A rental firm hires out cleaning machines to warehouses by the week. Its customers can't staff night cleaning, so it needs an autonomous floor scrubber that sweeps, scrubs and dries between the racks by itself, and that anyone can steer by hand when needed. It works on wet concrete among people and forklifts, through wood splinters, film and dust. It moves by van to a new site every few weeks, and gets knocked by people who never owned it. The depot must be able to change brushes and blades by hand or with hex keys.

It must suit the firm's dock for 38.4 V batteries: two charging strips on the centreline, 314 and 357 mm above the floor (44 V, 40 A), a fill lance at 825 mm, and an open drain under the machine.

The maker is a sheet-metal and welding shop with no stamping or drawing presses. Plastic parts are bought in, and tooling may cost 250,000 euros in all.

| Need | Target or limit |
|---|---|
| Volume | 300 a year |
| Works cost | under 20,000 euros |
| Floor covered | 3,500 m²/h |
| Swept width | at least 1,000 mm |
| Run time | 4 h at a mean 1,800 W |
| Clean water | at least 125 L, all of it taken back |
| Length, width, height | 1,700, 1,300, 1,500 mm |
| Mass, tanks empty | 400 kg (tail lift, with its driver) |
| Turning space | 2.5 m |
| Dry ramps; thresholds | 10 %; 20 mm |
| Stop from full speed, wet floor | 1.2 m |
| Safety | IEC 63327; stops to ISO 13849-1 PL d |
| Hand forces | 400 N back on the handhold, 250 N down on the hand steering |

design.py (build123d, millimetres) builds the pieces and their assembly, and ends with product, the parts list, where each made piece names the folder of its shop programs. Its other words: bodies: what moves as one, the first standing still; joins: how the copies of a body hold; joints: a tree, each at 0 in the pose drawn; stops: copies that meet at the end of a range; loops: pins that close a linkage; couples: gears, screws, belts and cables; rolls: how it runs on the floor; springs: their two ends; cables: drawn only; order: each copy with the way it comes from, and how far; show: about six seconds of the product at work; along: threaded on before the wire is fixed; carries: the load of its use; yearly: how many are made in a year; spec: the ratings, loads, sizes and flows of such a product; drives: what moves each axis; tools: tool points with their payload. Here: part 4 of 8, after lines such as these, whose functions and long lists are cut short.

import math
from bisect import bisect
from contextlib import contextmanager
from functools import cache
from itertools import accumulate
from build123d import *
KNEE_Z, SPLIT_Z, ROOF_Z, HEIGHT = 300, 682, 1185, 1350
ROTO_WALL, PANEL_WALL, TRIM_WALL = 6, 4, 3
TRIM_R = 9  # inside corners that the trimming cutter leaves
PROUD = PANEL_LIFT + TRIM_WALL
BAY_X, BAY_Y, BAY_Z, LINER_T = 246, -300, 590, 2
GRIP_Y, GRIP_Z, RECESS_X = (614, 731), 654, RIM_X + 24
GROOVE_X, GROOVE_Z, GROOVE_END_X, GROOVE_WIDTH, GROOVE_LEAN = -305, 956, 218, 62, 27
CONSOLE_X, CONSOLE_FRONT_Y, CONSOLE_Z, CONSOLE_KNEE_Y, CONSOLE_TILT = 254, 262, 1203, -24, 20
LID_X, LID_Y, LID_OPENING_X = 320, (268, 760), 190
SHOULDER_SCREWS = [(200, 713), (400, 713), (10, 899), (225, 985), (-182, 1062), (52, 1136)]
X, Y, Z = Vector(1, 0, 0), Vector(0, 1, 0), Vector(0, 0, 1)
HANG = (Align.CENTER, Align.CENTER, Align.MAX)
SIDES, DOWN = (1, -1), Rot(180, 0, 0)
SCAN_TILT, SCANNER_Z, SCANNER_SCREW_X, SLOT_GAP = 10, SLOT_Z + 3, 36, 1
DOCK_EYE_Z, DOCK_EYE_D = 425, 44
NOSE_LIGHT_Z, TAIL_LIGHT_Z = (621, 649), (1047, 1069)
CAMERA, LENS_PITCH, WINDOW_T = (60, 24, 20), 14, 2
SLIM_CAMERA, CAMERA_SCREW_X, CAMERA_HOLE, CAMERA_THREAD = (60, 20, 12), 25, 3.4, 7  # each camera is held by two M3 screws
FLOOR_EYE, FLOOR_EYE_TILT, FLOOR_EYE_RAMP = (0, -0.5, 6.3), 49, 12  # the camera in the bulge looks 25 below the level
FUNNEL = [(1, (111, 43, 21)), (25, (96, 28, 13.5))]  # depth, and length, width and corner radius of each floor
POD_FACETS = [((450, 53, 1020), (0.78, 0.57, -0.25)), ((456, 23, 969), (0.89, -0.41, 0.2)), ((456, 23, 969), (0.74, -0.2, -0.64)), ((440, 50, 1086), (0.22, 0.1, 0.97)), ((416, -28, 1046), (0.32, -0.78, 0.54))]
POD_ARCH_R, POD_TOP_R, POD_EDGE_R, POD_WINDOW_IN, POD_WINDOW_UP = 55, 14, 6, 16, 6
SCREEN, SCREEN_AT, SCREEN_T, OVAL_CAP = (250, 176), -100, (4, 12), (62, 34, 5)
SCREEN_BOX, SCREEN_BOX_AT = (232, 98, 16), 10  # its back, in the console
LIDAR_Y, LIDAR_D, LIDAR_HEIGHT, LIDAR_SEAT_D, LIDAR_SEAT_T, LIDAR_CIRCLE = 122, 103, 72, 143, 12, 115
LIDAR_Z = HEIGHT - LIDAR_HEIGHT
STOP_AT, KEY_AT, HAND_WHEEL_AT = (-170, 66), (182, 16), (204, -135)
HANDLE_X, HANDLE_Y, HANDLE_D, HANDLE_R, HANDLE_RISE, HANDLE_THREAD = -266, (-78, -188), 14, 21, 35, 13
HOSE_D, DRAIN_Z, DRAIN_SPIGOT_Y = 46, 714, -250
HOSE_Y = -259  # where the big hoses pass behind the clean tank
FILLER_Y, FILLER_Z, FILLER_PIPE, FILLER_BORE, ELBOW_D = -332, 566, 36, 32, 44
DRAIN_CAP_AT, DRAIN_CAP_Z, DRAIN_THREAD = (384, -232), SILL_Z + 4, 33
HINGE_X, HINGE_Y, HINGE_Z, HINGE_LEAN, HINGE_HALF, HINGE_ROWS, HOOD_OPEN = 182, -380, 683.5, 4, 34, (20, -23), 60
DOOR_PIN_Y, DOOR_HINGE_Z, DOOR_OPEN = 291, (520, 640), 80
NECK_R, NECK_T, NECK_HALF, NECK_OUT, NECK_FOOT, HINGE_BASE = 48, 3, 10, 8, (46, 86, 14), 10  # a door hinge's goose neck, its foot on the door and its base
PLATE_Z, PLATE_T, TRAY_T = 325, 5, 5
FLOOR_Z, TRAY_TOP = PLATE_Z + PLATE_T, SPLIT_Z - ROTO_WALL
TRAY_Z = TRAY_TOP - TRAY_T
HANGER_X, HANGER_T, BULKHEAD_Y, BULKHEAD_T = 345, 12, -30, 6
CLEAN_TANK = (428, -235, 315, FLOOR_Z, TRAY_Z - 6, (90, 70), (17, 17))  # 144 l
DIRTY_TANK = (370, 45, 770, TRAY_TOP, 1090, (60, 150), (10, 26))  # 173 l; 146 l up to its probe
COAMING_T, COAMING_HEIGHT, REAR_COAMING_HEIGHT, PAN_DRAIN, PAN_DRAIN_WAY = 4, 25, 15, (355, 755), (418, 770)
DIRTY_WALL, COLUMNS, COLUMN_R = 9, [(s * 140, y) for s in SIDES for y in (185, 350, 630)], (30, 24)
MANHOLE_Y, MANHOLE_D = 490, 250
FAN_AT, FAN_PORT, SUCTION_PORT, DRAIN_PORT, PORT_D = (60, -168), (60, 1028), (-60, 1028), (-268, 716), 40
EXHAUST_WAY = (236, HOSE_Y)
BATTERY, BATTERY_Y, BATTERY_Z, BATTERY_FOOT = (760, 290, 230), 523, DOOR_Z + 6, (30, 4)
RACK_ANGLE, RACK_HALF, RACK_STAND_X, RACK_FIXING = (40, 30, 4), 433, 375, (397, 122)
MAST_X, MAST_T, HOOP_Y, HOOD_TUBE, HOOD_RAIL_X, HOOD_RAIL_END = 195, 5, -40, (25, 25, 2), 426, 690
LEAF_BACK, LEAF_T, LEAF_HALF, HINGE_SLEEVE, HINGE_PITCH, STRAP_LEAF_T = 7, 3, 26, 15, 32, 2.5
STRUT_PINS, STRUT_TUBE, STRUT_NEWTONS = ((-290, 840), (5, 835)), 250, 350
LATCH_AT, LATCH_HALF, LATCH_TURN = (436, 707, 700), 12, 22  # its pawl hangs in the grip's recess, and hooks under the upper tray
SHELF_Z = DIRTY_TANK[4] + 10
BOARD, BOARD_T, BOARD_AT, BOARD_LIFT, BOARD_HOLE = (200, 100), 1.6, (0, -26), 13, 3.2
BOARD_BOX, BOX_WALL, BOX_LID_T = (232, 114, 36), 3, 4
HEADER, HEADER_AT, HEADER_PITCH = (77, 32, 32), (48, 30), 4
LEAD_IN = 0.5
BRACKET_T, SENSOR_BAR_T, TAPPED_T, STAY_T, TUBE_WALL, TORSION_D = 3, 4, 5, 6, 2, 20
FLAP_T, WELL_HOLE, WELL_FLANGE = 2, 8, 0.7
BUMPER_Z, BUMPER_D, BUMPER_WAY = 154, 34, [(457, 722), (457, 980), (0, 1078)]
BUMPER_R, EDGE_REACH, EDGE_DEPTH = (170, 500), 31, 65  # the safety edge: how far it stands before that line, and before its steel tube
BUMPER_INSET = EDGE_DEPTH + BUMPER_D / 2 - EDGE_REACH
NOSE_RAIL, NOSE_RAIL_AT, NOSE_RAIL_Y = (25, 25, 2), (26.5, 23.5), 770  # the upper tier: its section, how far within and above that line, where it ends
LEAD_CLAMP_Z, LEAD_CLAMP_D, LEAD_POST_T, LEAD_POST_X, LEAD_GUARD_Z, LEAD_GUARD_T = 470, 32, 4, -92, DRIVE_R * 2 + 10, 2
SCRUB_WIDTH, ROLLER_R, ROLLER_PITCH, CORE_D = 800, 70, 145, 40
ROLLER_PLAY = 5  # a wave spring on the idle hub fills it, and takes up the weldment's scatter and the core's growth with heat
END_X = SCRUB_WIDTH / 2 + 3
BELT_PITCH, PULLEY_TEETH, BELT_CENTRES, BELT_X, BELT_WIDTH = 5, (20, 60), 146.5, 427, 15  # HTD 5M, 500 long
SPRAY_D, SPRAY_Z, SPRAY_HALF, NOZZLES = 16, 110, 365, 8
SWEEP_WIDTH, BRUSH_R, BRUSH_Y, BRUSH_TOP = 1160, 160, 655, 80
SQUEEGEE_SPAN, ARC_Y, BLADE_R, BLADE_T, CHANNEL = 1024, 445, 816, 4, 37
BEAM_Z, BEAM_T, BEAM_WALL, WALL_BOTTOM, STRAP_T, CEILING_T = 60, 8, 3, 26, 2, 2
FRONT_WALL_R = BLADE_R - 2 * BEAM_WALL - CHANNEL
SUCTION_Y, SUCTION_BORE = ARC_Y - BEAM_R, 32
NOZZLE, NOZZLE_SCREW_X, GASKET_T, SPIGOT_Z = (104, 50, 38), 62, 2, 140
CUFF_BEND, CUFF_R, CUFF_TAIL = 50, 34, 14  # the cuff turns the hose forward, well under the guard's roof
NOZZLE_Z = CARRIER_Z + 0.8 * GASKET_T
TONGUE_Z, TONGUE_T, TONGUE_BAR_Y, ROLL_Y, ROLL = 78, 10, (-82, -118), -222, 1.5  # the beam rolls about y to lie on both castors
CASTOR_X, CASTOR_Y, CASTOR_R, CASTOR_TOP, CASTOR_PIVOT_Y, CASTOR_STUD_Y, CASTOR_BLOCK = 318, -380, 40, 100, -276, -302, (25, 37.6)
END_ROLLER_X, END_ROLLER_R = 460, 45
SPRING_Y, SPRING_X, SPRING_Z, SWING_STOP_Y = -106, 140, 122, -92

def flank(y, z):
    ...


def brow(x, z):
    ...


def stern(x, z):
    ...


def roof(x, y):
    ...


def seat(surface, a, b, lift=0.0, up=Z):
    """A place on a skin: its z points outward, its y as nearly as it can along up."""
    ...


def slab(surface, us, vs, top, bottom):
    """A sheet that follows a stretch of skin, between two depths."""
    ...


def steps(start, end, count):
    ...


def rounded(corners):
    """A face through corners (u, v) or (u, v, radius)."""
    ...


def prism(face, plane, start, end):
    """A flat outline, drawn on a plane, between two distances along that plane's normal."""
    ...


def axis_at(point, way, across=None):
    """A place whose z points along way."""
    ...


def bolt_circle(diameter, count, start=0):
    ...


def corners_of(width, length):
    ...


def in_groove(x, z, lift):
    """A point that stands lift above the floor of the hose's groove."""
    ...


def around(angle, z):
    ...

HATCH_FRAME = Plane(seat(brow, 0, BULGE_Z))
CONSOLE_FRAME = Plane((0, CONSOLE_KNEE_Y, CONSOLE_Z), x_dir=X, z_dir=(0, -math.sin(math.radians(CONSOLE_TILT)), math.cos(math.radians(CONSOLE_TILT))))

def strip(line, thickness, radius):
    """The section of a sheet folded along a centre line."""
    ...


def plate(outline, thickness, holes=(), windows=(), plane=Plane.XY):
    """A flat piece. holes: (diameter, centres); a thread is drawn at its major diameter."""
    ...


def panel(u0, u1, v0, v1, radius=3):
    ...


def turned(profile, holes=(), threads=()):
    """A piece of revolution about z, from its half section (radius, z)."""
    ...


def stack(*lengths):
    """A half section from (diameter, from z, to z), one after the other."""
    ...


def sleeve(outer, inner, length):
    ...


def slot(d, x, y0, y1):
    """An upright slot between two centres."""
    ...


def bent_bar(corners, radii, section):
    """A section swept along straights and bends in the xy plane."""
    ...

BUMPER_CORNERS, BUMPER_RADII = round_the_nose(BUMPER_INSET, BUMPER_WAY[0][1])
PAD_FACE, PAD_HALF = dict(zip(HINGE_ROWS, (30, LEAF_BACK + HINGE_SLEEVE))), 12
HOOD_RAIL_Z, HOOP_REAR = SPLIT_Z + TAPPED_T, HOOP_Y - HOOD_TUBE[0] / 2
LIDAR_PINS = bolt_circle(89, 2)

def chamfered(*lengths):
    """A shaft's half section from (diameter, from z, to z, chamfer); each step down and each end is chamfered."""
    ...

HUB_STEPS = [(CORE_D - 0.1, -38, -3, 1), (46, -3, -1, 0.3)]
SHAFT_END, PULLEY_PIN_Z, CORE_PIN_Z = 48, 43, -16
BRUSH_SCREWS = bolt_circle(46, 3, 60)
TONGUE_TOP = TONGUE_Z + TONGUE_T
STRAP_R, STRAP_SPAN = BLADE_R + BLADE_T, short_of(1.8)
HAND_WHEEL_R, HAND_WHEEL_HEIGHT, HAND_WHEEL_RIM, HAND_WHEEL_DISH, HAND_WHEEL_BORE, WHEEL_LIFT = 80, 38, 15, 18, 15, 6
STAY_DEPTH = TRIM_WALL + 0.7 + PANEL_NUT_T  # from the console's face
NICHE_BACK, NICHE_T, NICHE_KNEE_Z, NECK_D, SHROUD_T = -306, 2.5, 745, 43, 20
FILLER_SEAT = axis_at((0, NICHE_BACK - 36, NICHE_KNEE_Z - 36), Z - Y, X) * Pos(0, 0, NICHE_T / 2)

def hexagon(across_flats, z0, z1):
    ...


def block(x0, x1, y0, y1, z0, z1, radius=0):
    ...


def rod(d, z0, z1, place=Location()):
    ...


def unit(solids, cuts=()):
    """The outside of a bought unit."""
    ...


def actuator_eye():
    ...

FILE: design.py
PULLEY_D = [teeth * BELT_PITCH / math.pi for teeth in PULLEY_TEETH]
BELT_AT, SET_SCREW_Z = BELT_X - END_X, 44.5


def make_motor_pulley():
    """The teeth of both pulleys and of the belt are drawn at their pitch line"""
    end = BELT_AT + BELT_WIDTH + 0.5
    return unit([turned(stack((38, BELT_AT - 2, BELT_AT - 0.5), (PULLEY_D[0], BELT_AT - 0.5, end), (38, end, end + 1.5), (26, end + 1.5, SHAFT_END)))], [rod(12, 0, 60), rod(5, 0, 20, axis_at((0, 0, SET_SCREW_Z), X))])

def make_roller_pulley():
    end = BELT_AT + BELT_WIDTH + 1
    return unit([turned(stack((PULLEY_D[1], BELT_AT - 1, end), (28, end, SHAFT_END)))], [rod(15, 0, 60), rod(5, -20, 20, axis_at((0, 0, PULLEY_PIN_Z), X))])


def make_roller_belt():
    def loop(grow):
        small, large = PULLEY_D[0] / 2 + grow, PULLEY_D[1] / 2 + grow
        sine = (large - small) / BELT_CENTRES
        cosine = math.sqrt(1 - sine * sine)
        low, high = ([(s * r * cosine, y + r * sine) for s in SIDES] for r, y in ((large, 0), (small, BELT_CENTRES)))
        return Wire([Edge.make_three_point_arc(low[0], (0, -large), low[1]), Edge.make_line(low[1], high[1]), Edge.make_three_point_arc(high[1], (0, BELT_CENTRES + small), high[0]), Edge.make_line(high[0], low[0])])

    return plate(Face(loop(2.5), [loop(0.02)]), BELT_WIDTH)


def make_roller_brush():
    half = (SCRUB_WIDTH - ROLLER_PLAY) / 2
    ends = [axis_at((0, 0, s * half), s * Z, X) for s in SIDES]
    return unit([turned(stack((70, -half, 2 - half), (2 * ROLLER_R, 2 - half, half - 2), (70, half - 2, half)))], [rod(CORE_D, -half - 1, half + 1), *(end * block(-28.2, 28.2, -3.2, 3.2, -17, 1) for end in ends)])


def make_roller_spring():
    """Its waves are drawn as a tube"""
    return sleeve(HUB_STEPS[1][0], CORE_D, ROLLER_PLAY)


def make_side_motor():
    return unit([turned(stack((28, -3, 0), (64, 0, 62), (60, 62, 138), (52, 138, 150)))], [rod(12.2, -4, 25), *(rod(5, -1, 10, Pos(x, y)) for x, y in bolt_circle(50, 4, 45))])


def make_side_motor_shaft():
    return unit([turned(chamfered((11.98, -29, 24.7, LEAD_IN)))], [block(5, 7, -7, 7, -30, -6)])


def make_side_brush():
    """Its bristles, like the rollers', are drawn as one body"""
    section = [(8, BRUSH_TOP), (42, BRUSH_TOP), (45, BRUSH_TOP - 3), (46, 62), (BRUSH_R, 6), (BRUSH_R, 0.2), (118, 0.2), (36, 54), (36, BRUSH_TOP - 8), (8, BRUSH_TOP - 8)]
    return turned(section, [(Pos(x, y, BRUSH_TOP), 5.5, 9) for x, y in BRUSH_SCREWS])


def make_castor_wheel():
    return turned([(6.1, -10), (26, -10), (28, -14), (CASTOR_R, -14, 7), (CASTOR_R, 14, 7), (28, 14), (26, 10), (6.1, 10)])


def make_castor_sleeve():
    """The bolt clamps it between the fork's cheeks, and the wheel's bearings run on it"""
    half = CASTOR_BLOCK[1] / 2
    return turned([(4.1, -half), (9, -half), (10, -10.2), (6, -10.2), (6, 10.2), (10, 10.2), (9, half), (4.1, half)])


def make_end_roller():
    return turned([(7.1, 5.3), (END_ROLLER_R - 3, 5.3), (END_ROLLER_R, 8.3), (END_ROLLER_R, 26.7, 5), (7.1, 26.7)])


def make_end_roller_sleeve():
    return unit([turned(stack((22, 0, 5), (14, 5, 27), (22, 27, 29)))], [rod(8.4, -1, 30)])


def make_strap_latch():
    """Draws the two parts of the rear strap together. Lever and catch plate are drawn shut, as one"""
    radius = STRAP_R + STRAP_T
    feet = [block(x - 10, x + 10, -12, 12, -2, 2) for x in (-30, 30)]
    return unit([block(-48, 48, -12, 12, 1.6, 3.2), *feet, block(-40, 30, -10, 10, 3, 12, 3), block(26, 46, -4, 4, 3, 8)],
                [block(-30, 22, -6, 6, 6, 13, 2), block(-42, -34, -3, 3, 5, 13), rod(2 * radius, -20, 20, axis_at((0, 0, -radius), Y, X))])


def make_channel_seal():
    """Shuts the channel's end, so that the air comes in through the front blade's notches."""
    half = (BLADE_R - FRONT_WALL_R) / 2 - 0.1
    return block(-10, 10, 0, WALL_BOTTOM, -half, half)


# ---------------------------------------------------------------- bought electrics and plumbing
# Boxes on four feet: width, length, height, what they are, grams, finish
EQUIPMENT = {"Traction controller": (150, 110, 55, "motor controller 36 V 150 A peak with brake output, safe torque off, CAN, IP65 with booted terminals", 1500, "aluminium"),
             "Cleaning controller": (150, 110, 55, "five-channel motor controller 36 V, 3 x 35 A and 2 x 6 A, safe torque off, CAN, IP65 with booted terminals", 1600, "aluminium"),
             "Contactor": (60, 50, 70, "DC contactor 48 V 150 A with a mirror contact, coil 24 V, IP67 with booted terminals", 480, "black plastic"),
             "Safety controller": (100, 60, 70, "safety controller 24 V 5 W, PL d, IP65, with two-channel inputs, safety edge evaluator, safe speed monitor, four safe outputs, contactor feedback and CAN", 450, "yellow plastic"),
             "Stop relay": (40, 50, 55, "safety relay with two force-guided contacts of 16 A in series, coil 24 V, IP65", 160, "yellow plastic"),
             "Branch fuse": (40, 50, 30, "sealed fuse block 80 V, IP66, with a fuse of 15 A", 60, "black plastic"),
             "Main fuse": (40, 70, 35, "sealed fuse block 80 V, IP66, with fuses of 150 A, 50 A and 30 A", 150, "black plastic"),
             "Converter 24 V": (100, 70, 40, "DC-DC converter 36 V to 24 V 20 A, IP67, with output fuses of 15 A and 5 A", 600, "aluminium"),
             "Converter 12 V": (70, 44, 30, "DC-DC converter 36 V to 12 V 12 A, IP67", 300, "aluminium"),
             "Computer": (170, 120, 70, "fanless industrial computer 12 V 60 W with CAN and Ethernet", 2600, "dark grey paint"),
             "Network switch": (80, 50, 30, "Ethernet switch with 4G and Wi-Fi modem 12 V 6 W", 300, "dark grey paint"),
             "Inertial unit": (40, 30, 20, "inertial measuring unit 12 V, CAN", 80, "black plastic"),
             "Suction fan": (150, 130, 160, "three-stage suction fan 36 V 600 W with silencer and outlet duct", 4200, "dark grey plastic"),
             "Drain pump": (70, 90, 60, "drain pump 24 V 40 W, 7 l/min", 900, "black plastic"),
             "Drain valve": (40, 50, 60, "solenoid valve for waste water, 10 mm clear, shut without current, 24 V 8 W", 280, "black plastic"),
             "Fill valve": (40, 50, 50, "solenoid valve G1/2 with a tee on its inlet, shut without current, 24 V 8 W", 300, "brass"),
             "Rinse valve": (40, 50, 50, "solenoid valve G1/2, shut without current, 24 V 8 W", 260, "brass"),
             "Dosing pump": (90, 100, 70, "diaphragm pump 24 V 30 W, 4 l/min", 1100, "black plastic"),
             "Water valve": (80, 60, 80, "shut-off cock, filter and solenoid valve G1/2, 24 V 8 W", 650, "brass")}
FOOT_T, DUCT_Z, DUCT_MOUTH = 5.5, 121, 85


def feet_of(name, at=(0, 0)):
    width, length = EQUIPMENT[name][:2]
    return [(at[0] + x, at[1] + y) for x, y in corners_of(width - 16, length + 14)]


def equipment(name):
    width, length, height = EQUIPMENT[name][:3]
    w, l = width / 2, length / 2
    if name == "Suction fan":
        body = [turned(stack((length, FOOT_T, 20), (104, 20, 100), (144, 100, height - 18), (38, height - 18, height)))]
        x, y = (way - at for way, at in zip(EXHAUST_WAY, FAN_AT))
        body += [rod(38, 0, x, axis_at((0, 0, DUCT_Z), X)), rod(38, y, 0, axis_at((x, 0, DUCT_Z), Y)), rod(44, DUCT_Z - 22, DUCT_Z + 22, Pos(x, 0)), rod(44, DUCT_MOUTH, DUCT_Z + 22, Pos(x, y))]
    elif "pump" in name:
        body = [block(-w, w, -l, -l / 3, FOOT_T, height, 8), rod(height - 12, -l / 3, l, axis_at((0, 0, height / 2), Y))]
    else:
        body = [block(-w, w, -l, l, FOOT_T, height, 5)]
    fins = [block(x - 2, x + 2, -l - 1, l + 1, height - 8, height + 1) for x in steps(10 - w, w - 10, round(width / 12))] if name.split()[0] in ("Computer", "Converter") else []
    return unit([block(-w, w, -l - 14, l + 14, 0, FOOT_T, 4), *body], [*fins, *(rod(5.5, -1, FOOT_T + 1, Pos(x, y)) for x, y in feet_of(name))])


BATTERY_PLUG = (-BATTERY[0] / 2 - 44, 120, 145)  # the middle of its face with the leads


def make_battery():
    """Handle, main plug and the socket for a mains charger are on the end behind the service door."""
    (w, l), height, (foot, foot_t), (x, y, z) = (size / 2 for size in BATTERY[:2]), BATTERY[2], BATTERY_FOOT, BATTERY_PLUG
    handle = [block(-w - 40, -w, v - 6, v + 6, 120, 132) for v in (-90, 10)] + [rod(18, -96, 16, axis_at((-w - 40, 0, 126), Y))]
    return unit([block(-w, w, -l, l, 0, height, 8), block(-w - foot, w + foot, 5 - l, l - 5, 0, foot_t, 6), block(x - 18, -w, y - 80, y, z - 38, z + 30, 4), block(-w - 14, -w, -70, -20, 45, 80, 3), *handle],
                [rod(9, -1, foot_t + 1, Pos(u, v - BATTERY_Y)) for u, v in BATTERY_SCREWS])


def make_board_box():
    (w, l), height, t = (size / 2 for size in BOARD_BOX[:2]), BOARD_BOX[2], BOX_WALL
    case = unit([block(-w, w, -l, l, 0, height, 6), block(-w - 14, w + 14, -35, 35, 0, FOOT_T, 4)], [block(t - w, w - t, t - l, l - t, t, height, 3)])
    posts = [rod(12, t, height, Pos(at)) for at in BOX_SCREWS] + [rod(7, t, BOARD_LIFT, Pos(at)) for at in [*BOARD_CORNERS, (0, HEADER_AT[1])]]
    holes = [rod(4, height - 10, height, Pos(at)) for at in BOX_SCREWS] + [rod(3, BOARD_LIFT - 8, BOARD_LIFT, Pos(at)) for at in BOARD_CORNERS] + [rod(5.5, 0, FOOT_T, Pos(at)) for at in BOX_EARS]
    return unit([case, *posts], holes)


def make_box_lid():
    (w, l), (x, y), (half_x, half_y) = (size / 2 for size in BOARD_BOX[:2]), HEADER_AT, (size / 2 + 0.5 for size in HEADER[:2])
    return plate(panel(-w, w, -l, l, 6), BOX_LID_T, [(4.5, BOX_SCREWS)], [panel(s * x - half_x, s * x + half_x, y - half_y, y + half_y, 0.5) for s in SIDES])


def make_lidar():
    return unit([turned(stack((LIDAR_D, 0, 18), (88, 18, 57), (LIDAR_D, 57, LIDAR_HEIGHT)))], [rod(6, -1, 10), *(rod(4.2, -1, 5.5, Pos(at)) for at in LIDAR_PINS)])


def make_lidar_window():
    return turned([(44, 18), (LIDAR_D / 2 - 1, 18), (LIDAR_D / 2 - 1, 57), (44, 57)])


def make_scanner():
    return unit([block(-50, 50, -38, 38, 0, 28, 6), rod(70, -34, 34, axis_at((0, 0, 37), Y))], [rod(4, -1, 10, Pos(s * SCANNER_SCREW_X, 0)) for s in SIDES])


def lenses(face):
    return [rod(9, face - 1, face + 1, Pos(k * LENS_PITCH, 0)) for k in (-1, 0, 1)]


def make_camera():
    """Its threads are in its back."""
    width, height, depth = CAMERA
    return unit([block(-width / 2, width / 2, -height / 2, height / 2, -depth, -2, 2)], lenses(-2) + [rod(3, -1, CAMERA_THREAD, place) for place in camera_screws(Pos(0, 0, -depth))])


def make_slim_camera():
    """Its threads are in its face."""
    width, height, depth = SLIM_CAMERA
    return unit([block(-width / 2, width / 2, -height / 2, height / 2, -depth, 0, 2)], lenses(0) + [rod(3, -CAMERA_THREAD, 1, place) for place in camera_screws(Location())])


def make_ultrasonic_sensor():
    eyes = [Pos(s * 13, 0) for s in SIDES]
    return unit([block(-28, 28, -15, 15, 0, 4, 14), rod(12, -14, 0), *(rod(20, 4, 5.5, eye) for eye in eyes)], [rod(14, 3.5, 6, eye) for eye in eyes])


def make_shoulder_sensor():
    """It listens through a plain oval cap."""
    with BuildPart() as sensor:
        with BuildSketch():
            SlotOverall(*OVAL_CAP[:2])
        extrude(amount=OVAL_CAP[2])
        chamfer(sensor.faces().sort_by(Axis.Z)[-1].edges(), 2)
        Cylinder(6, 14, align=HANG)
    return sensor.part


def make_dock_eye():
    return turned([(0, -24), (DOCK_EYE_D / 2 - 0.1, -24), (DOCK_EYE_D / 2 - 0.1, -0.5), (DOCK_EYE_D / 2 - 2, -0.5), (DOCK_EYE_D / 2 - 2, -14), (0, -14)])


DROP_FIXING, DROP_BEAMS = (30, 44), (15, 35)  # the far and the near beam, below the level
DROP_TILT = sum(DROP_BEAMS) / 2


def make_drop_sensor():
    """Its window, in the facet at its foot, looks outward and down."""
    heel = 46 - 14 * math.tan(math.radians(DROP_TILT))
    body = prism(rounded([(0, 0), (heel, 0), (46, 14, 4), (20, 68, 4), (0, 68)]), Plane((0, 0, 0), x_dir=-Y, z_dir=-X), -46, 46)
    window = Pos(0, -(46 + heel) / 2, 7) * Rot(90 + DROP_TILT, 0, 0) * block(-22, 22, -5, 5, -0.6, 1, 2)
    return unit([body], [window, *(rod(5, -1, 9, axis_at((s * DROP_FIXING[0], 0, DROP_FIXING[1]), -Y)) for s in SIDES)])


def make_nose_light():
    low, high = NOSE_LIGHT_Z
    with BuildPart() as light:
        add(slab(around, steps(-486, 486, 50), steps(low - 6, high + 6, 3), -2.6, -0.15))
        with BuildSketch(Plane.YZ):
            add(panel(885, 1100, low, high, 13))
        extrude(amount=500, both=True, mode=Mode.INTERSECT)
    return light.part


def make_tail_light():
    return slab(stern, steps(-222, 222, 20), steps(*TAIL_LIGHT_Z, 3), -PROUD - 1.8, -PROUD - 0.15)


def make_safety_edge():
    """The bumper's round tier is soft throughout. It switches within 5, and gives 40 more before the upper rail is met."""
    r, under = BUMPER_D / 2, NOSE_RAIL_AT[1] - NOSE_RAIL[1] / 2 - 1
    tip, rail = -r - EDGE_DEPTH, NOSE_RAIL_AT[0] - NOSE_RAIL[0] / 2 - BUMPER_INSET - 1
    with BuildSketch() as section:
        add(rounded([(tip, -r, r - 1), (-8, -r), (-8, under), (rail, under), (rail - 10, r, 12), (tip, r, r - 1)]))
        Circle(r + 0.03, mode=Mode.SUBTRACT)
    return bent_bar(BUMPER_CORNERS, BUMPER_RADII, section.sketch)


def make_bumper_plug():
    bore = BUMPER_D - 2 * TUBE_WALL
    ribs = [length for z in (-13, -9, -5) for length in ((bore + 0.08, z, z + 2), (bore - 3, z + 2, z + 4))]
    return unit([turned(stack(*ribs, (bore - 0.5, -1, 0), (BUMPER_D, 0, 3)))], [rod(bore - 7, -14, 0)])


def make_rail_plug():
    half, bore = NOSE_RAIL[0] / 2, NOSE_RAIL[0] / 2 - NOSE_RAIL[2]
    square = lambda h, z0, z1: block(-h, h, -h, h, z0, z1, h - half + 2 * NOSE_RAIL[2])
    return unit([square(half, 0, 3), square(bore - 0.5, -13, 0), *(square(bore + 0.04, z, z + 2) for z in (-12, -8, -4))], [block(-7.5, 7.5, -7.5, 7.5, -14, 0, 1)])


PULL_D, LID_LATCH_IN, LID_GRIP, CAM_T, CAM_SQUARE = 44, 16, PROUD + ROTO_WALL + 0.4, 3, 8


def make_lid_latch():
    """The plug's peg runs in a quarter of its bore."""
    return unit([turned(stack((22, -LID_GRIP, 0), (28, 0, 1.5)))], [rod(12.1, -LID_GRIP - 1, 2), rod(17, -2, 2) & block(-1.5, 10, -1.5, 10, -2, 2)])


def make_latch_plug():
    half, shoulder = CAM_SQUARE / 2, -LID_GRIP - 0.1
    plug = [turned(stack((12, shoulder, 1.6), (17, 1.6, 3))), block(-half, half, -half, half, shoulder - CAM_T + 0.3, shoulder), block(5, 8, -1.5, 1.5, -1.5, 1.6)]
    return unit(plug, [block(-10, 10, -1, 1, 1.8, 4), rod(5, shoulder - CAM_T, -3)])


def make_latch_cam():
    """Locked, it points along x."""
    half = CAM_SQUARE / 2 + 0.1
    return plate(panel(-9, LID_LATCH_IN + 11, -9, 9, 8), CAM_T, windows=[Rectangle(2 * half, 2 * half)])


def make_lid_pull():
    r = PULL_D / 2 - 0.1
    return turned([(0, -18), (r - 2, -18), (r, -16), (r, 0), (r + 4, 0), (r + 4, 0.7), (r + 3, 1.5), (r - 5, 1.5), (r - 5, -1), (r - 1.5, -1), (r - 1.5, -15), (r - 3, -16.5), (0, -16.5)])


def make_screen():
    """A wedge that turns the glass toward whoever stands behind the machine."""
    w, l, (width, length, depth) = SCREEN[0] / 2, SCREEN[1] / 2, SCREEN_BOX
    with BuildPart() as screen:
        with BuildSketch(Plane.YZ):
            add(rounded([(-l, 0), (l, 0), (l, SCREEN_T[1]), (-l, SCREEN_T[0])]))
        extrude(amount=w, both=True)
        fillet(screen.edges().filter_by(Axis.Z), 8)
        add(block(-width / 2, width / 2, SCREEN_BOX_AT - length / 2, SCREEN_BOX_AT + length / 2, -depth, 0, TRIM_R))
    return screen.part


def make_stop_button():
    return turned(stack((21, -44, -14), (22, -14, 0), (29.5, 0, 5), (16, 5, 8)))


def make_stop_head():
    return turned([(0, 8), (11, 8), (11, 18), (20, 20), (20, 28, 4), (0, 29)])


def make_key_switch():
    """Its key is drawn in it"""
    bow = axis_at((0, 0, 19), X)
    return unit([turned(stack((21, -36, -14), (22, -14, 0), (27, 0, 3))), block(-1.1, 1.1, -4, 4, 2, 12), rod(22, -1.2, 1.2, bow)], [rod(5, -2, 2, bow)])


def make_travel_switch():
    return turned(stack((21, -36, -14), (22, -14, 0), (27, 0, 2), (20, 2, 3.5)))


ENCODER_BUSH, ENCODER_LENGTH = 22, 50


def make_wheel_encoder():
    return unit([turned(stack((44, -ENCODER_LENGTH, 0), (22, 0, ENCODER_BUSH)))], [rod(HAND_WHEEL_BORE + 0.1, -36, ENCODER_BUSH + 1)])


def make_encoder_shaft():
    return unit([turned(chamfered((HAND_WHEEL_BORE - 0.02, -35.7, 42, LEAD_IN)))], [block(6, 8, -8, 8, 23, 43)])


def leaf_holes(row):
    return [rod(5.5, -PAD_FACE[row] - 1, 0, Pos(s * HINGE_PITCH / 2, row)) for s in SIDES]


def make_lower_hinge_leaf():
    pin, row = axis_at((0, 0, 0), X), HINGE_ROWS[1]
    leaf = [block(-LEAF_HALF - 0.3, LEAF_HALF + 0.3, row - 9, -7.5, -LEAF_BACK, LEAF_T - LEAF_BACK, 4), block(-LEAF_HALF, LEAF_HALF, -13, -1, 0.5 - LEAF_BACK, 1, 1)]
    return unit([*leaf, rod(13, -26.5, 26.5, pin), rod(6, -HINGE_HALF - 2, HINGE_HALF + 2, pin)], leaf_holes(row))


def make_upper_hinge_leaf():
    pin, row, t = axis_at((0, 0, 0), X), HINGE_ROWS[0], STRAP_LEAF_T
    reach = PAD_FACE[row] - t / 2
    strap = prism(strip([(0.1, 0), (0.1 + reach * math.tan(math.radians(HINGE_LEAN)), -reach), (row + 9, -reach)], t, t), Plane.YZ, -HINGE_HALF, HINGE_HALF)
    knuckles = [rod(13, *sorted((s * 26.8, s * (HINGE_HALF + 2))), pin) for s in SIDES]
    return unit([strap, *knuckles], [rod(6.1, -40, 40, pin), rod(14.4, -26.8, 26.8, pin), *leaf_holes(row)])


def make_door_hinge_base():
    """Its heel meets the goose neck's leg when the door is wide open."""
    reach = NECK_HALF + 3.2
    ears = [prism(rounded([(-4.5, 12), (-4.5, -5, 3), (HINGE_BASE, -12), (HINGE_BASE, 5)]), Plane.XY, *sorted((s * (NECK_HALF + 0.2), s * reach))) for s in SIDES]
    return unit([block(HINGE_BASE - 3, HINGE_BASE, -36, -6, -reach - 1, reach + 1), *ears, block(-4.5, -NECK_T / 2, 5, 10, -reach, reach), rod(4, -reach, reach)])


def make_door_hinge_neck():
    start, end, half = NECK_FOOT
    with BuildPart() as neck:
        with BuildSketch():
            Circle(NECK_R + NECK_T / 2)
            Circle(NECK_R - NECK_T / 2, mode=Mode.SUBTRACT)
            add(rounded([(1 - NECK_OUT, 0), (0, 0), *bolt_circle(4 * NECK_R, 1, 90 - DOOR_OPEN), (1 - NECK_OUT, 2 * NECK_R)]), mode=Mode.INTERSECT)
            Rectangle(NECK_R, NECK_T, rotation=90 - DOOR_OPEN, align=(Align.MIN, Align.CENTER))
            Circle(4)
            Circle(2.05, mode=Mode.SUBTRACT)
        extrude(amount=NECK_HALF, both=True)
        add(block(-NECK_OUT, NECK_T - NECK_OUT, start, end, -half, half))
    return neck.part


def strut_length(angle):
    """Between a gas strut's pins, with the hood so far open."""
    upper, lower = (Vector(0, y - HINGE_Y, z - HINGE_Z) for y, z in STRUT_PINS)
    return (upper.rotate(Axis.X, angle) - lower).length


def make_gas_strut():
    """From the pin on the hood, which lies along x."""
    return unit([actuator_eye(), rod(10, -20, -8), rod(19, -STRUT_TUBE, -18)], [rod(10.1, -20, 20, axis_at((0, 0, 0), X)), rod(16, 15 - STRUT_TUBE, -24), rod(8.1, -STRUT_TUBE - 1, -24)])


def make_gas_strut_rod():
    piston = strut_length(HOOD_OPEN) + 15 - STRUT_TUBE
    return unit([actuator_eye(), rod(8, 8, piston), rod(15.9, piston, piston + 12)], [rod(10.1, -20, 20, axis_at((0, 0, 0), X))])


def make_hood_latch():
    """About its pawl's pin, which lies along y."""
    end = LATCH_AT[1] - HOOD_RAIL_END
    case = unit([block(-22, 7, -end, end, -12, 11, 1)], [block(-10, 8, -LATCH_HALF - 0.3, LATCH_HALF + 0.3, -13, 12)])
    return unit([case, rod(6, -end + 1, end - 1, axis_at((0, 0, 0), Y))])


def make_latch_pawl():
    """Its ramp rides over the flange's edge as the hood shuts; the fingers that lift the hood pull it out first."""
    nose, edge = TRAY_Z - 1 - LATCH_AT[2], RECESS_X + 1 - LATCH_AT[0]
    hook = rounded([(-7, 7, 6), (edge + 6, 7, 8), (edge + 6, nose - 15, 2), (edge, nose - 15), (-2, nose), (edge, nose), (edge, -7), (-7, -7, 6)])
    return plate(hook, 2 * LATCH_HALF, [(6.1, [(0, 0)])], plane=Plane.XZ.offset(-LATCH_HALF))


def make_spring_post():
    neck = SPRING_Z - TONGUE_TOP
    return turned(stack((6, 1 - TONGUE_T, 0), (11, 0, neck - 8), (6, neck - 8, neck + 8), (11, neck + 8, neck + 11)))


HOSE_LIFT, CLIP_T = HOSE_D / 2 + 9, 0.7
HOSE_BEND, HOSE_END_X = (78, 78), 200  # how far the bend at the corner reaches across and down


def hose_arcs():
    arcs = [Edge.make_three_point_arc(*(in_groove(GROOVE_X, z, HOSE_LIFT) for z in steps(DRAIN_Z + 20, GROOVE_Z - HOSE_BEND[1], 2)))]
    for x in (GROOVE_X + HOSE_BEND[0], HOSE_END_X):
        arcs.append(Edge.make_tangent_arc(arcs[-1] @ 1, arcs[-1] % 1, in_groove(x, GROOVE_Z, HOSE_LIFT)))
    return arcs


def make_drain_hose():
    way, elbow = Wire(hose_arcs()), in_groove(GROOVE_X, DRAIN_Z, HOSE_LIFT)
    spigot = axis_at(elbow, Y)
    with BuildPart() as hose:
        with BuildSketch(Plane(way @ 0, x_dir=X, z_dir=way % 0)):
            Circle(HOSE_D / 2)
            Circle(HOSE_D / 2 - 4, mode=Mode.SUBTRACT)
        sweep(path=way)
        add(turned([(0, 4), (HOSE_D / 2 + 2.5, 4, 5), (HOSE_D / 2 + 2.5, -59), (0, -59)]).moved(axis_at(way @ 1, way @ 1 - way @ 0.92)))
        add([turned([(0, -62), (HOSE_D / 2 + 0.5, -62, 14), (HOSE_D / 2 + 0.5, 26), (0, 26)]).moved(axis_at(elbow, way @ 0 - elbow)), rod(PORT_D - 2, 0, DRAIN_SPIGOT_Y - elbow.Y, spigot)])
        add([rod(HOSE_D - 9, -16, 27, axis_at(elbow, way @ 0 - elbow)), rod(PORT_D - 8, 0, 99, spigot)], mode=Mode.SUBTRACT)
    return hose.part


def make_hose_clip():
    round_y, t = axis_at((0, 0, HOSE_LIFT), Y), CLIP_T
    return unit([rod(HOSE_D + 2 * t, -12, 12, round_y), block(-8, 8, -12, 12, WELL_FLANGE, 11)], [rod(HOSE_D, -13, 13, round_y), block(t - 8, 8 - t, -13, 13, WELL_FLANGE + t, 70), rod(4.6, -1, 3)])


CUFF_FOOT, CUFF_WAY = Vector(0, SUCTION_Y, NOZZLE_Z + NOZZLE[2]), Z.rotate(Axis.X, -CUFF_BEND)
CUFF_BACK = CUFF_R * math.tan(math.radians(CUFF_BEND / 2))
CUFF_KNEE = Vector(0, SUCTION_Y, SPIGOT_Z + 1 + CUFF_BACK)
CUFF_END = CUFF_KNEE + CUFF_WAY * (CUFF_BACK + CUFF_TAIL)


def make_hose_cuff():
    with BuildPart() as cuff:
        with BuildLine() as way:
            FilletPolyline(*(p - CUFF_FOOT for p in (CUFF_FOOT, CUFF_KNEE, CUFF_END)), radius=CUFF_R)
        with BuildSketch():
            Circle(HOSE_D / 2)
            Circle(HOSE_D / 2 - 4, mode=Mode.SUBTRACT)
        sweep(path=way.wire())
    return cuff.part


def make_filler_cap():
    with BuildPart() as cap:
        add(turned([(0, 10), (NECK_D / 2 - 0.5, 10), (NECK_D / 2 - 0.5, 0), (35, 0), (35, 13.5), (32, 16), (0, 16)]))
        with PolarLocations(43, 7):
            Cylinder(12, 40, mode=Mode.SUBTRACT)
    return cap.part


def make_neck_nut():
    return unit([hexagon(50, 0, 5)], [rod(NECK_D - 1, -1, 6)])


SOCKET_Z, SOCKET_BORE = 625, 40  # the neck's pipe slides 33 deep into the elbow, through a lip seal


def make_filler_neck():
    """Its flange lies under the pocket's floor, and its pipe hangs plumb."""
    knee = (FILLER_Y - FILLER_SEAT.position.Y) * math.sqrt(2)
    plumb, drop = Pos(0, 0, -knee) * Rot(-45, 0, 0), (FILLER_SEAT * Pos(0, 0, -knee)).position.Z - BAY_Z - LINER_T
    ball = lambda d: plumb * Rot(0, 90, 0) * Solid.make_sphere(d / 2)
    head = turned(stack((FILLER_PIPE + 2, -knee, -NICHE_T - 3), (52, -NICHE_T - 3, -NICHE_T), (NECK_D - 1, -NICHE_T, 20)))
    return unit([head, ball(FILLER_PIPE + 1), plumb * turned(chamfered((FILLER_PIPE, -drop, 0, 1)))],
                [rod(FILLER_BORE, -knee, 21), ball(FILLER_BORE + 0.4), rod(FILLER_BORE, -drop - 1, 0, plumb)])


def make_filler_elbow():
    leg, reach, top = axis_at((0, 0, 0), Y), CLEAN_TANK[1] + 20 - FILLER_Y, SOCKET_Z - FILLER_Z
    return unit([rod(ELBOW_D, -ELBOW_D / 2, top), leg * turned(chamfered((FILLER_PIPE, 0, reach, 1)))], [rod(SOCKET_BORE, 3 - ELBOW_D / 2, top + 1), rod(FILLER_BORE, 0, reach + 1, leg)])


def make_pipe_seal():
    return unit([turned(stack((SOCKET_BORE + 0.4, -12, 0), (ELBOW_D, 0, 2)))], [rod(FILLER_PIPE - 0.6, -13, 3)])


DRAIN_TAIL_Z, DRAIN_TAIL = 26, 45


def make_drain_elbow():
    """Its thread points down; the hose's tail lies along y."""
    tail = axis_at((0, 0, DRAIN_TAIL_Z), Y)
    return unit([turned(stack((DRAIN_THREAD, -COAMING_T - 16, 0), (38, 0, DRAIN_TAIL_Z + 17))), rod(26, 0, DRAIN_TAIL, tail)], [rod(26, -30, DRAIN_TAIL_Z + 13), rod(22, 0, DRAIN_TAIL + 1, tail)])


def make_drain_cap():
    with BuildPart() as cap:
        add(turned([(0, -22), (23, -22), (25, -20), (25, -8), (20, -8), (20, 0), (DRAIN_THREAD / 2, 0), (DRAIN_THREAD / 2, -14), (0, -14)]))
        with PolarLocations(28, 12):
            Cylinder(4.5, 60, mode=Mode.SUBTRACT)
    return cap.part


TANK_SEAL_D = 44


def make_tank_seal():
    """The elbow, pushed through it, squeezes it into the tank's hole."""
    return unit([turned(stack((TANK_SEAL_D + 0.6, -11, 0), (TANK_SEAL_D + 8, 0, 3)))], [rod(FILLER_PIPE - 0.8, -12, 4)])


LEVEL_Y, LEVEL_Z, LEVEL_STANDOFF, LEVEL_STEM, LEVEL_BARB = -327, (226, 566), 7.5, 14, 14


def make_level_gauge():
    """The tube stands between two end blocks. The threaded stem of each goes through the bay's wall, and ends in a barbed tail for a 6 mm hose."""
    length, nut = LEVEL_Z[1] - LEVEL_Z[0], LEVEL_STANDOFF + LEVEL_STEM
    tip, stems = nut + LEVEL_BARB, [axis_at((0, 0, z), Y) for z in (0, length)]
    stem = turned([(0, 0), (4, 0), (4, nut), (2.9, nut), (2.9, tip - 5), (3.25, tip - 5), (2.6, tip), (0, tip)])
    ends = [block(-8.5, 8.5, -LEVEL_STANDOFF, LEVEL_STANDOFF, z - 12, z + 12, 2) for z in (0, length)]
    return unit([rod(14, 0, length), *ends, *(place * stem for place in stems)], [rod(10, -3, length + 3), *(rod(3.5, 0, tip + 1, place) for place in stems)])


def grommet(hole):
    """Its flange lies on z = 0."""
    return unit([turned(stack((hole + 0.3, -7, 0), (hole + 5, 0, 2)))], [rod(hole - 3, -8, 3)])


def make_cable_clamp():
    """Its four bores are drawn as one slot"""
    return unit([turned(stack((LEAD_CLAMP_D + 0.3, -12, 0), (LEAD_CLAMP_D + 8, 0, 6)))], [prism(slot(7, 0, -10, 10), Plane.XY, -13, 7)])


def hose_fitting(d, inward, outward):
    """A through-wall hose tail; the flange lies on z = 0."""
    return unit([turned(stack((d + 0.04, -inward, 0), (d + 10, 0, 4), (d - 2, 4, outward)))], [rod(d - 6, -inward - 1, outward + 1)])


def port_fitting(reach):
    """A hose tail outside the tank, and within it a pipe that ends in a barbed spigot."""
    return turned([(16, -reach), (17.6, -reach), (18.6, 4 - reach), (18.6, 6 - reach), (18, 6 - reach), (18, -10), (PORT_D / 2 + 0.02, -10), (PORT_D / 2 + 0.02, 0), (25, 0), (25, 4), (19, 4), (19, 30), (16, 30)])


def make_funnel_tail():
    return unit([turned(stack((12, -24, -8), (13.94, -8, 0)))], [rod(9, -25, 1)])


HATCH_BORE, HATCH_NECK = 230, 46  # the neck is a dome in which the fan draws its air well above the water


def make_hatch_ring():
    return unit([turned(stack((MANHOLE_D + 0.04, -10, 0), (MANHOLE_D + 40, 0, 6), (MANHOLE_D - 4, 6, HATCH_NECK)))], [rod(HATCH_BORE, -11, HATCH_NECK + 1)])


def make_hatch_lid():
    return unit([turned(stack((HATCH_BORE, -14, 0), (HATCH_BORE + 32, 0, 6))), block(-80, 80, -8, 8, 5, 24, 4)], [rod(HATCH_BORE - 60, -15, -2)])


def make_drain_spout():
    """Points down at the dock's drain."""
    down = axis_at((0, 0, 16), -Y)
    return unit([turned(stack((12, -26, 0), (26, 0, 3), (16, 3, 25))), rod(13, 0, 30, down)], [rod(9, -27, 21), rod(8, 0, 31, down)])


def make_spray_cap():
    return turned(stack((11.9, -3, 0), (SPRAY_D, 0, 3)))


def make_spray_inlet():
    return unit([turned(stack((11.9, -10, 0), (SPRAY_D, 0, 5), (10, 5, 18)))], [rod(7, -11, 19)])


def level_sensor(reach):
    return turned(stack((15, -reach, -10), (16.04, -10, 0), (26, 0, 12)))


def make_rinse_nozzle():
    return turned([(0, -34), (7, -34, 4), (7, -10), (8.02, -10), (8.02, 0), (12, 0), (12, 4), (5, 4), (5, 18), (3, 18), (3, -28), (0, -28)])


BASKET_Y = MANHOLE_Y - 20  # strainer and float hang under the hatch, within sight and reach
PIPE_REACH, SIPHON_REACH = BASKET_Y - 35 - DIRTY_TANK[1], 36


def on_pipe(solids, cuts, wall, bore):
    """A unit that snaps on a pipe inside the dirty tank; the pipe lies along y. wall and bore: from and to which height its upright tube runs."""
    port, upright_tube = axis_at((0, 0, 0), Y), Pos(0, -12)
    return unit([*solids, rod(39.2, -53, -12, port), rod(42, *wall, upright_tube)], [rod(36.1, -54, -12, port), rod(37.4, -41.2, -36.5, port), rod(39, *bore, upright_tube), *cuts])


STRAINER_TOP, FLOAT_CAGE, INTAKE_Z = 86, Pos(0, 46), (40, 66)


def make_strainer_basket():
    """The riser's mouth stands 50 over a full tank. Water leaves by the low slots, and air by the high ones, which look away from the fan's intake."""
    can = turned([(0, -130), (40, -130), (40, STRAINER_TOP), (38.5, STRAINER_TOP), (38.5, -128.5), (0, -128.5)])
    low = [block(x - 2, x + 2, -50, 50, -120, -40) for x in steps(-24, 24, 6)]
    high = [block(-50, -26, y - 2, y + 2, 14, STRAINER_TOP - 12) for y in steps(-24, 24, 8)]
    return on_pipe([can], low + high, (-22, INTAKE_Z[0]), (-20, INTAKE_Z[0] + 1))


def make_strainer_lid():
    return unit([turned(stack((77, -8, 0), (82, 0, 3)))], [rod(58, -9, 0)])


def make_float_valve():
    """The intake lies 50 over a full tank. The float, drawn at rest, lifts a disc on to its seat when the water stands 15 over the probe's tip"""
    (low, high), cage = INTAKE_Z, FLOAT_CAGE
    windows = [cage * block(-30, 30, y - 7, y + 7, z0, z1) for y in (-10, 10) for z0, z1 in ((-44, 22), INTAKE_Z)]
    rooms = [rod(46, -46.5, low - 12, cage), rod(46, low - 10, high + 4, cage), rod(30, high, high + 22.5, cage), block(-19.5, 19.5, -12, 46, high + 5.5, high + 22.5)]
    body = on_pipe([rod(50, -48, high + 24, cage), block(-21, 21, -12, 46, high + 4, high + 24)], rooms + windows, (-22, high + 24), (-20, high + 22.5))
    return unit([body, rod(42, -43, -9, cage), rod(5, -10, low - 9, cage), rod(38, low - 10.5, low - 8, cage)])


def make_demister():
    return sleeve(66, 49.4, INTAKE_Z[1] - INTAKE_Z[0] + 8)

def make_drain_siphon():
    """Its mouth lies 6 over the floor."""
    mouth = TRAY_TOP + DIRTY_WALL + 7 - DRAIN_PORT[1]
    return on_pipe([], [], (mouth, 22), (mouth - 1, 20))


def make_pump_siphon():
    """Its mouth lies 3 over the floor."""
    mouth, port = TRAY_TOP + DIRTY_WALL + 3.5 - PUMP_PORT.position.Z, axis_at((0, 0, 0), Y)
    return unit([rod(21, -24, 0, port), rod(23, mouth, 12)], [rod(15.6, -25, -12, port), rod(11, -13, 0, port), rod(14, mouth - 1, 8)])


# ---------------------------------------------------------------- where things sit
def flipped(place):
    """The same place on the other side of the machine."""
    plane, flip = Plane(place), lambda v: Vector(-v.X, v.Y, v.Z)
    return Plane(flip(plane.origin), x_dir=-flip(plane.x_dir), z_dir=flip(plane.z_dir)).location


def pair(place):
    return [place, flipped(place)]


def upright(place, z):
    """A place at the height z whose x points outward as the skin does and whose z is up."""
    plane = Plane(place)
    return axis_at((plane.origin.X, plane.origin.Y, z), Z, Vector(plane.z_dir.X, plane.z_dir.Y, 0))


def under(places, depth):
    return [place * Pos(0, 0, -depth) for place in places]


def drilled(places, d, depth=ROTO_WALL + 2):
    return [(place, d, depth) for place in places]


def camera_screws(place):
    return [place * Pos(s * CAMERA_SCREW_X, 0) for s in SIDES]


PILOT, CLEAR = 3.2, 4.6  # for a 4.2 tapping screw; for that or M4
ON_FLOOR = [("Traction controller", (-275, 739)), ("Cleaning controller", (275, 739)), ("Contactor", (-320, 852)), ("Contactor", (-165, 858)), ("Contactor", (-100, 965)), ("Main fuse", (-225, 858)),
            ("Branch fuse", (-175, 942)), ("Safety controller", (0, 960)), ("Stop relay", (180, 858)), ("Converter 24 V", (270, 858)), ("Converter 12 V", (100, 962))]
UNDER_FLOOR = [("Dosing pump", (270, -150)), ("Water valve", (-270, -160))]
ON_TRAY = [("Computer", (-125, -157)), ("Suction fan", FAN_AT), ("Drain pump", (335, -50)), ("Drain valve", (300, -165)), ("Fill valve", (-382, -30)), ("Rinse valve", (-335, -30)),
           ("Network switch", (-172, -32)), ("Inertial unit", (170, -32))]
HANGING_FEET, HANGING_Z = [p for name, at in UNDER_FLOOR for p in feet_of(name, at)], PLATE_Z - STAY_T
BATTERY_SCREWS = [(-RACK_FIXING[0], BATTERY_Y + s * RACK_FIXING[1]) for s in SIDES]
TANK_OUTLET, TANK_INLET, TANK_FULL, TANK_OVERFLOW, SUCTION_WAY = (-270, -75), (-365, -150), (365, -150), (-255, -190), (SUCTION_PORT[0], HOSE_Y)
ROLLER_WAY, BRUSH_WAY, REAR_WAY, DRAIN_WAY, OVERFLOW_WAY, LEVEL_WAY, BULKHEAD_WAY = (208, 600), (372, 745), (100, -266), (140, -266), (-120, -264), (-400, 313), (78, 292)
TANK_DRAIN, TANK_WAY = (345, -148), 44  # the holes round the clean tank's fittings leave it 9 all round
GROMMET_HOLES, FLOOR_WAY, SPOUT_AT = (30, 50), (122, -260), (165, 160)
DRAIN_SPOUT = axis_at((SPOUT_AT[0], BULKHEAD_Y + BULKHEAD_T / 2, SPOUT_AT[1]), Y, -X)
FLOOR_GROMMETS, TRAY_GROMMETS = [(s * x, y) for x, y in (ROLLER_WAY, BRUSH_WAY, PAN_DRAIN_WAY) for s in SIDES] + [OVERFLOW_WAY], [REAR_WAY, DRAIN_WAY, OVERFLOW_WAY, LEVEL_WAY]
LIDAR_POSTS = [(x, y + LIDAR_Y) for x, y in bolt_circle(LIDAR_CIRCLE, 3, 90)]
BOARD_CORNERS = corners_of(BOARD[0] - 10, BOARD[1] - 10)
BOX_SCREWS, BOX_EARS = corners_of(BOARD_BOX[0] - 14, BOARD_BOX[1] - 14), corners_of(BOARD_BOX[0] + 15, 50)
BOX_FEET = [(x + BOARD_AT[0], y + BOARD_AT[1]) for x, y in BOX_EARS]

CLEAN_OUTLET, CLEAN_FILL, CLEAN_LEVEL = axis_at((*TANK_OUTLET, FLOOR_Z), -Z), Pos(*TANK_INLET, CLEAN_TANK[4]), axis_at((-200, CLEAN_TANK[2], 380), Y)
CLEAN_FULL, CLEAN_OVERFLOW, CLEAN_GAUGE = Pos(*TANK_FULL, CLEAN_TANK[4]), Pos(*TANK_OVERFLOW, CLEAN_TANK[4]), axis_at((-305, CLEAN_TANK[1], LEVEL_Z[1]), -Y)
CLEAN_FILLER, CLEAN_DRAIN = axis_at((0, CLEAN_TANK[1], FILLER_Z), -Y), axis_at((*TANK_DRAIN, FLOOR_Z), -Z)
DRAIN_ELBOW = axis_at((*DRAIN_CAP_AT, DRAIN_CAP_Z + 2 + COAMING_T), Z, (Vector(TANK_DRAIN) - Vector(DRAIN_CAP_AT)).cross(Z))
CLEAN_TANK_HOLES = drilled([CLEAN_OUTLET, CLEAN_FILL, CLEAN_LEVEL, CLEAN_FULL], 16) + drilled([CLEAN_OVERFLOW], 22) + drilled([CLEAN_GAUGE], 9) + drilled([CLEAN_DRAIN], 28)
CLEAN_TANK_PORTS = drilled([CLEAN_FILLER], TANK_SEAL_D)
DIRTY_LEVEL, RINSE, PUMP_PORT = Pos(-240, 300, DIRTY_TANK[4]), Pos(0, 270, DIRTY_TANK[4]), axis_at((265, DIRTY_TANK[1], 704), -Y)
MANHOLE = Pos(0, MANHOLE_Y, DIRTY_TANK[4])
DIRTY_TANK_HOLES = drilled([DIRTY_LEVEL, RINSE, PUMP_PORT], 16, DIRTY_WALL + 2)
DIRTY_TANK_PORTS = drilled([axis_at((x, DIRTY_TANK[1], z), -Y) for x, z in (FAN_PORT, SUCTION_PORT, DRAIN_PORT)], PORT_D, DIRTY_WALL + 2)

SHOULDER_SEATS = [seat(flank, y, z, PROUD) for y, z in SHOULDER_SCREWS]
HOOD_BRACKETS = [upright(side, SPLIT_Z) * Pos(-PROUD - ROTO_WALL - 1.4, 0) for place in SHOULDER_SEATS[:2] for side in pair(place)]
BRACKET_SCREWS = [bracket * axis_at((PROUD + ROTO_WALL + 1.7, 0, SHOULDER_SCREWS[0][1] - SPLIT_Z), X) for bracket in HOOD_BRACKETS]
RIM_SCREWS = [(s * 428, y) for s in SIDES for y in (-70, 130, 300, 500, 670)]
SHOULDER_SENSOR, POD_LEAD = seat(flank, 286, 722, PROUD), seat(flank, 42, 1029, PROUD)
POD_FACE = Plane(POD_FACETS[0][0], x_dir=Vector(POD_FACETS[1][1]).cross(Vector(POD_FACETS[0][1])), z_dir=POD_FACETS[0][1])
POD_WINDOW = POD_FACE.location * Pos(POD_WINDOW_UP, -POD_WINDOW_IN)
POD_CAMERA = POD_WINDOW * Pos(0, 0, -TRIM_WALL)
SHOULDER_HOLES = (drilled(BRACKET_SCREWS[::2], 5.5, 6) + drilled(SHOULDER_SEATS[2:], CLEAR, 5) + drilled([SHOULDER_SENSOR], 12.4, 5)
                  + drilled([POD_WINDOW * Pos(k * LENS_PITCH, 0) for k in (-1, 0, 1)], 11, 5) + drilled(camera_screws(POD_WINDOW), CAMERA_HOLE, 5))

FILL_PORT = seat(brow, 0, 826, 1.5)
FUNNEL_OUTLET = FILL_PORT * Pos(0, -5, -FUNNEL[1][0])
FUNNEL_TAIL = axis_at(FUNNEL_OUTLET.position, HATCH_FRAME.z_dir)
FLOOR_WINDOW = HATCH_FRAME.location * Pos(FLOOR_EYE) * Rot(FLOOR_EYE_TILT, 0, 0)
HATCH_CAMERAS = [seat(brow, 0, 996, 1.5), FLOOR_WINDOW * Pos(0, 0, -TRIM_WALL)]
CAMERA_SEAT = HATCH_CAMERAS[0] * Pos(0, 0, -CAMERA[2])
HATCH_HOLES = drilled([HATCH_FRAME.location.inverse() * place for face in (CAMERA_SEAT, FLOOR_WINDOW) for place in camera_screws(face)], CAMERA_HOLE, TRIM_WALL + 0.5)
HATCH_SCREWS = [seat(brow, x, z, PROUD) for x, z in ((0, 771), (98, 845), (-98, 845))]
HATCH_HOLES += [(Pos(HATCH_FRAME.to_local_coords(place.position)), 5.5, 6) for place in HATCH_SCREWS]
# The roof lid is locked by two cam latches, whose cams bear on the hood's edge. It lifts off by its pull, to reach the dirty tank's hatch
LID_LATCHES, LID_PULL = pair(seat(roof, LID_OPENING_X - LID_LATCH_IN, MANHOLE_Y, PROUD, Y)), seat(roof, 0, 350, PROUD, Y)
LID_HOLES = drilled([LID_PULL], PULL_D, 5) + drilled(LID_LATCHES, 22.3, 5)
CONSOLE_SCREWS = [seat(stern, x, 1029, PROUD) for x in (0, -222, 222)] + [seat(roof, s * (CONSOLE_X - 9), 100, PROUD + 0.1, Y) for s in SIDES]
# The console's middle screw goes through the cowl into a stay of the hood's frame
COWL_STAY, COWL_STAY_R = (TAPPED_T, 30), 15
COWL_STAY_FACE = CONSOLE_SCREWS[0] * Pos(0, 0, -PROUD - ROTO_WALL - 0.9)
COWL_STAY_KNEE, COWL_STAY_TIP = (tuple((COWL_STAY_FACE * Pos(0, run, -COWL_STAY[0] / 2)).position)[1:] for run in (22, -14))
COWL_STAY_CORNERS = [(HOOP_REAR, SHELF_Z - HOOD_TUBE[1] / 2), (HOOP_REAR - 60, SHELF_Z - HOOD_TUBE[1] / 2), COWL_STAY_KNEE, COWL_STAY_TIP]
COWL_STAY_THREAD = (COWL_STAY_FACE, 4, COWL_STAY[0] + 1)
DESK = CONSOLE_FRAME.location * Pos(0, 0, 0.25)
STOP_PLACE, KEY_PLACE, ENCODER_PLACE, TAIL_LEAD = Pos(*STOP_AT, CONSOLE_Z), Pos(*KEY_AT, CONSOLE_Z), seat(roof, *HAND_WHEEL_AT, PROUD, Y), seat(stern, 100, 1057, PROUD)
TRAVEL_PLACE = flipped(ENCODER_PLACE)
WHEEL_STAY = upright(ENCODER_PLACE * Pos(0, 0, -STAY_DEPTH), (ENCODER_PLACE * Pos(0, 0, -STAY_DEPTH)).position.Z) * Rot(0, 0, 180)
CONSOLE_HOLES = (drilled(CONSOLE_SCREWS, CLEAR, 5) + drilled([STOP_PLACE, KEY_PLACE, TRAVEL_PLACE], 22.3, 5) + drilled([TAIL_LEAD], 6.5, 5)
                 + drilled([ENCODER_PLACE], 32, 6) + drilled([Pos(x, y, CONSOLE_Z) for x, y in LIDAR_POSTS + [(0, LIDAR_Y - 32)]], 22, 5))  # 5 clear of what stands on the steel shelf
PEDESTAL_HOLES = drilled([axis_at((s * 75, 0, LIDAR_Z - LIDAR_SEAT_T / 2 - CONSOLE_Z), s * X) for s in SIDES], 4.5, 6)

# Each foot of the handle clamps the cowl between two rubber pads, against a spacer
HANDLE_PAD_T, HANDLE_SPACER, HANDLE_SEAT, HANDLE_WASHER_T, BACKING_T = 2, 9.5, 1.65, 1.6, 3
HANDLE_ENDS = [seat(roof, HANDLE_X, y, 0, Y) for y in HANDLE_Y]
HANDLE_FEET = [Plane(end).offset(HANDLE_SEAT + HANDLE_WASHER_T) for end in HANDLE_ENDS]
HANDLE_RUN = HANDLE_FEET[1].origin - HANDLE_FEET[0].origin
HANDLE_FRAME = Plane(HANDLE_FEET[0].origin, x_dir=HANDLE_RUN, z_dir=HANDLE_RUN.cross(HANDLE_FEET[0].z_dir + HANDLE_FEET[1].z_dir))
HANDLE_CORNERS = [HANDLE_FRAME.to_local_coords(HANDLE_FEET[k].offset(rise).origin) for k, rise in ((0, 0), (0, HANDLE_RISE), (1, HANDLE_RISE), (1, 0))]
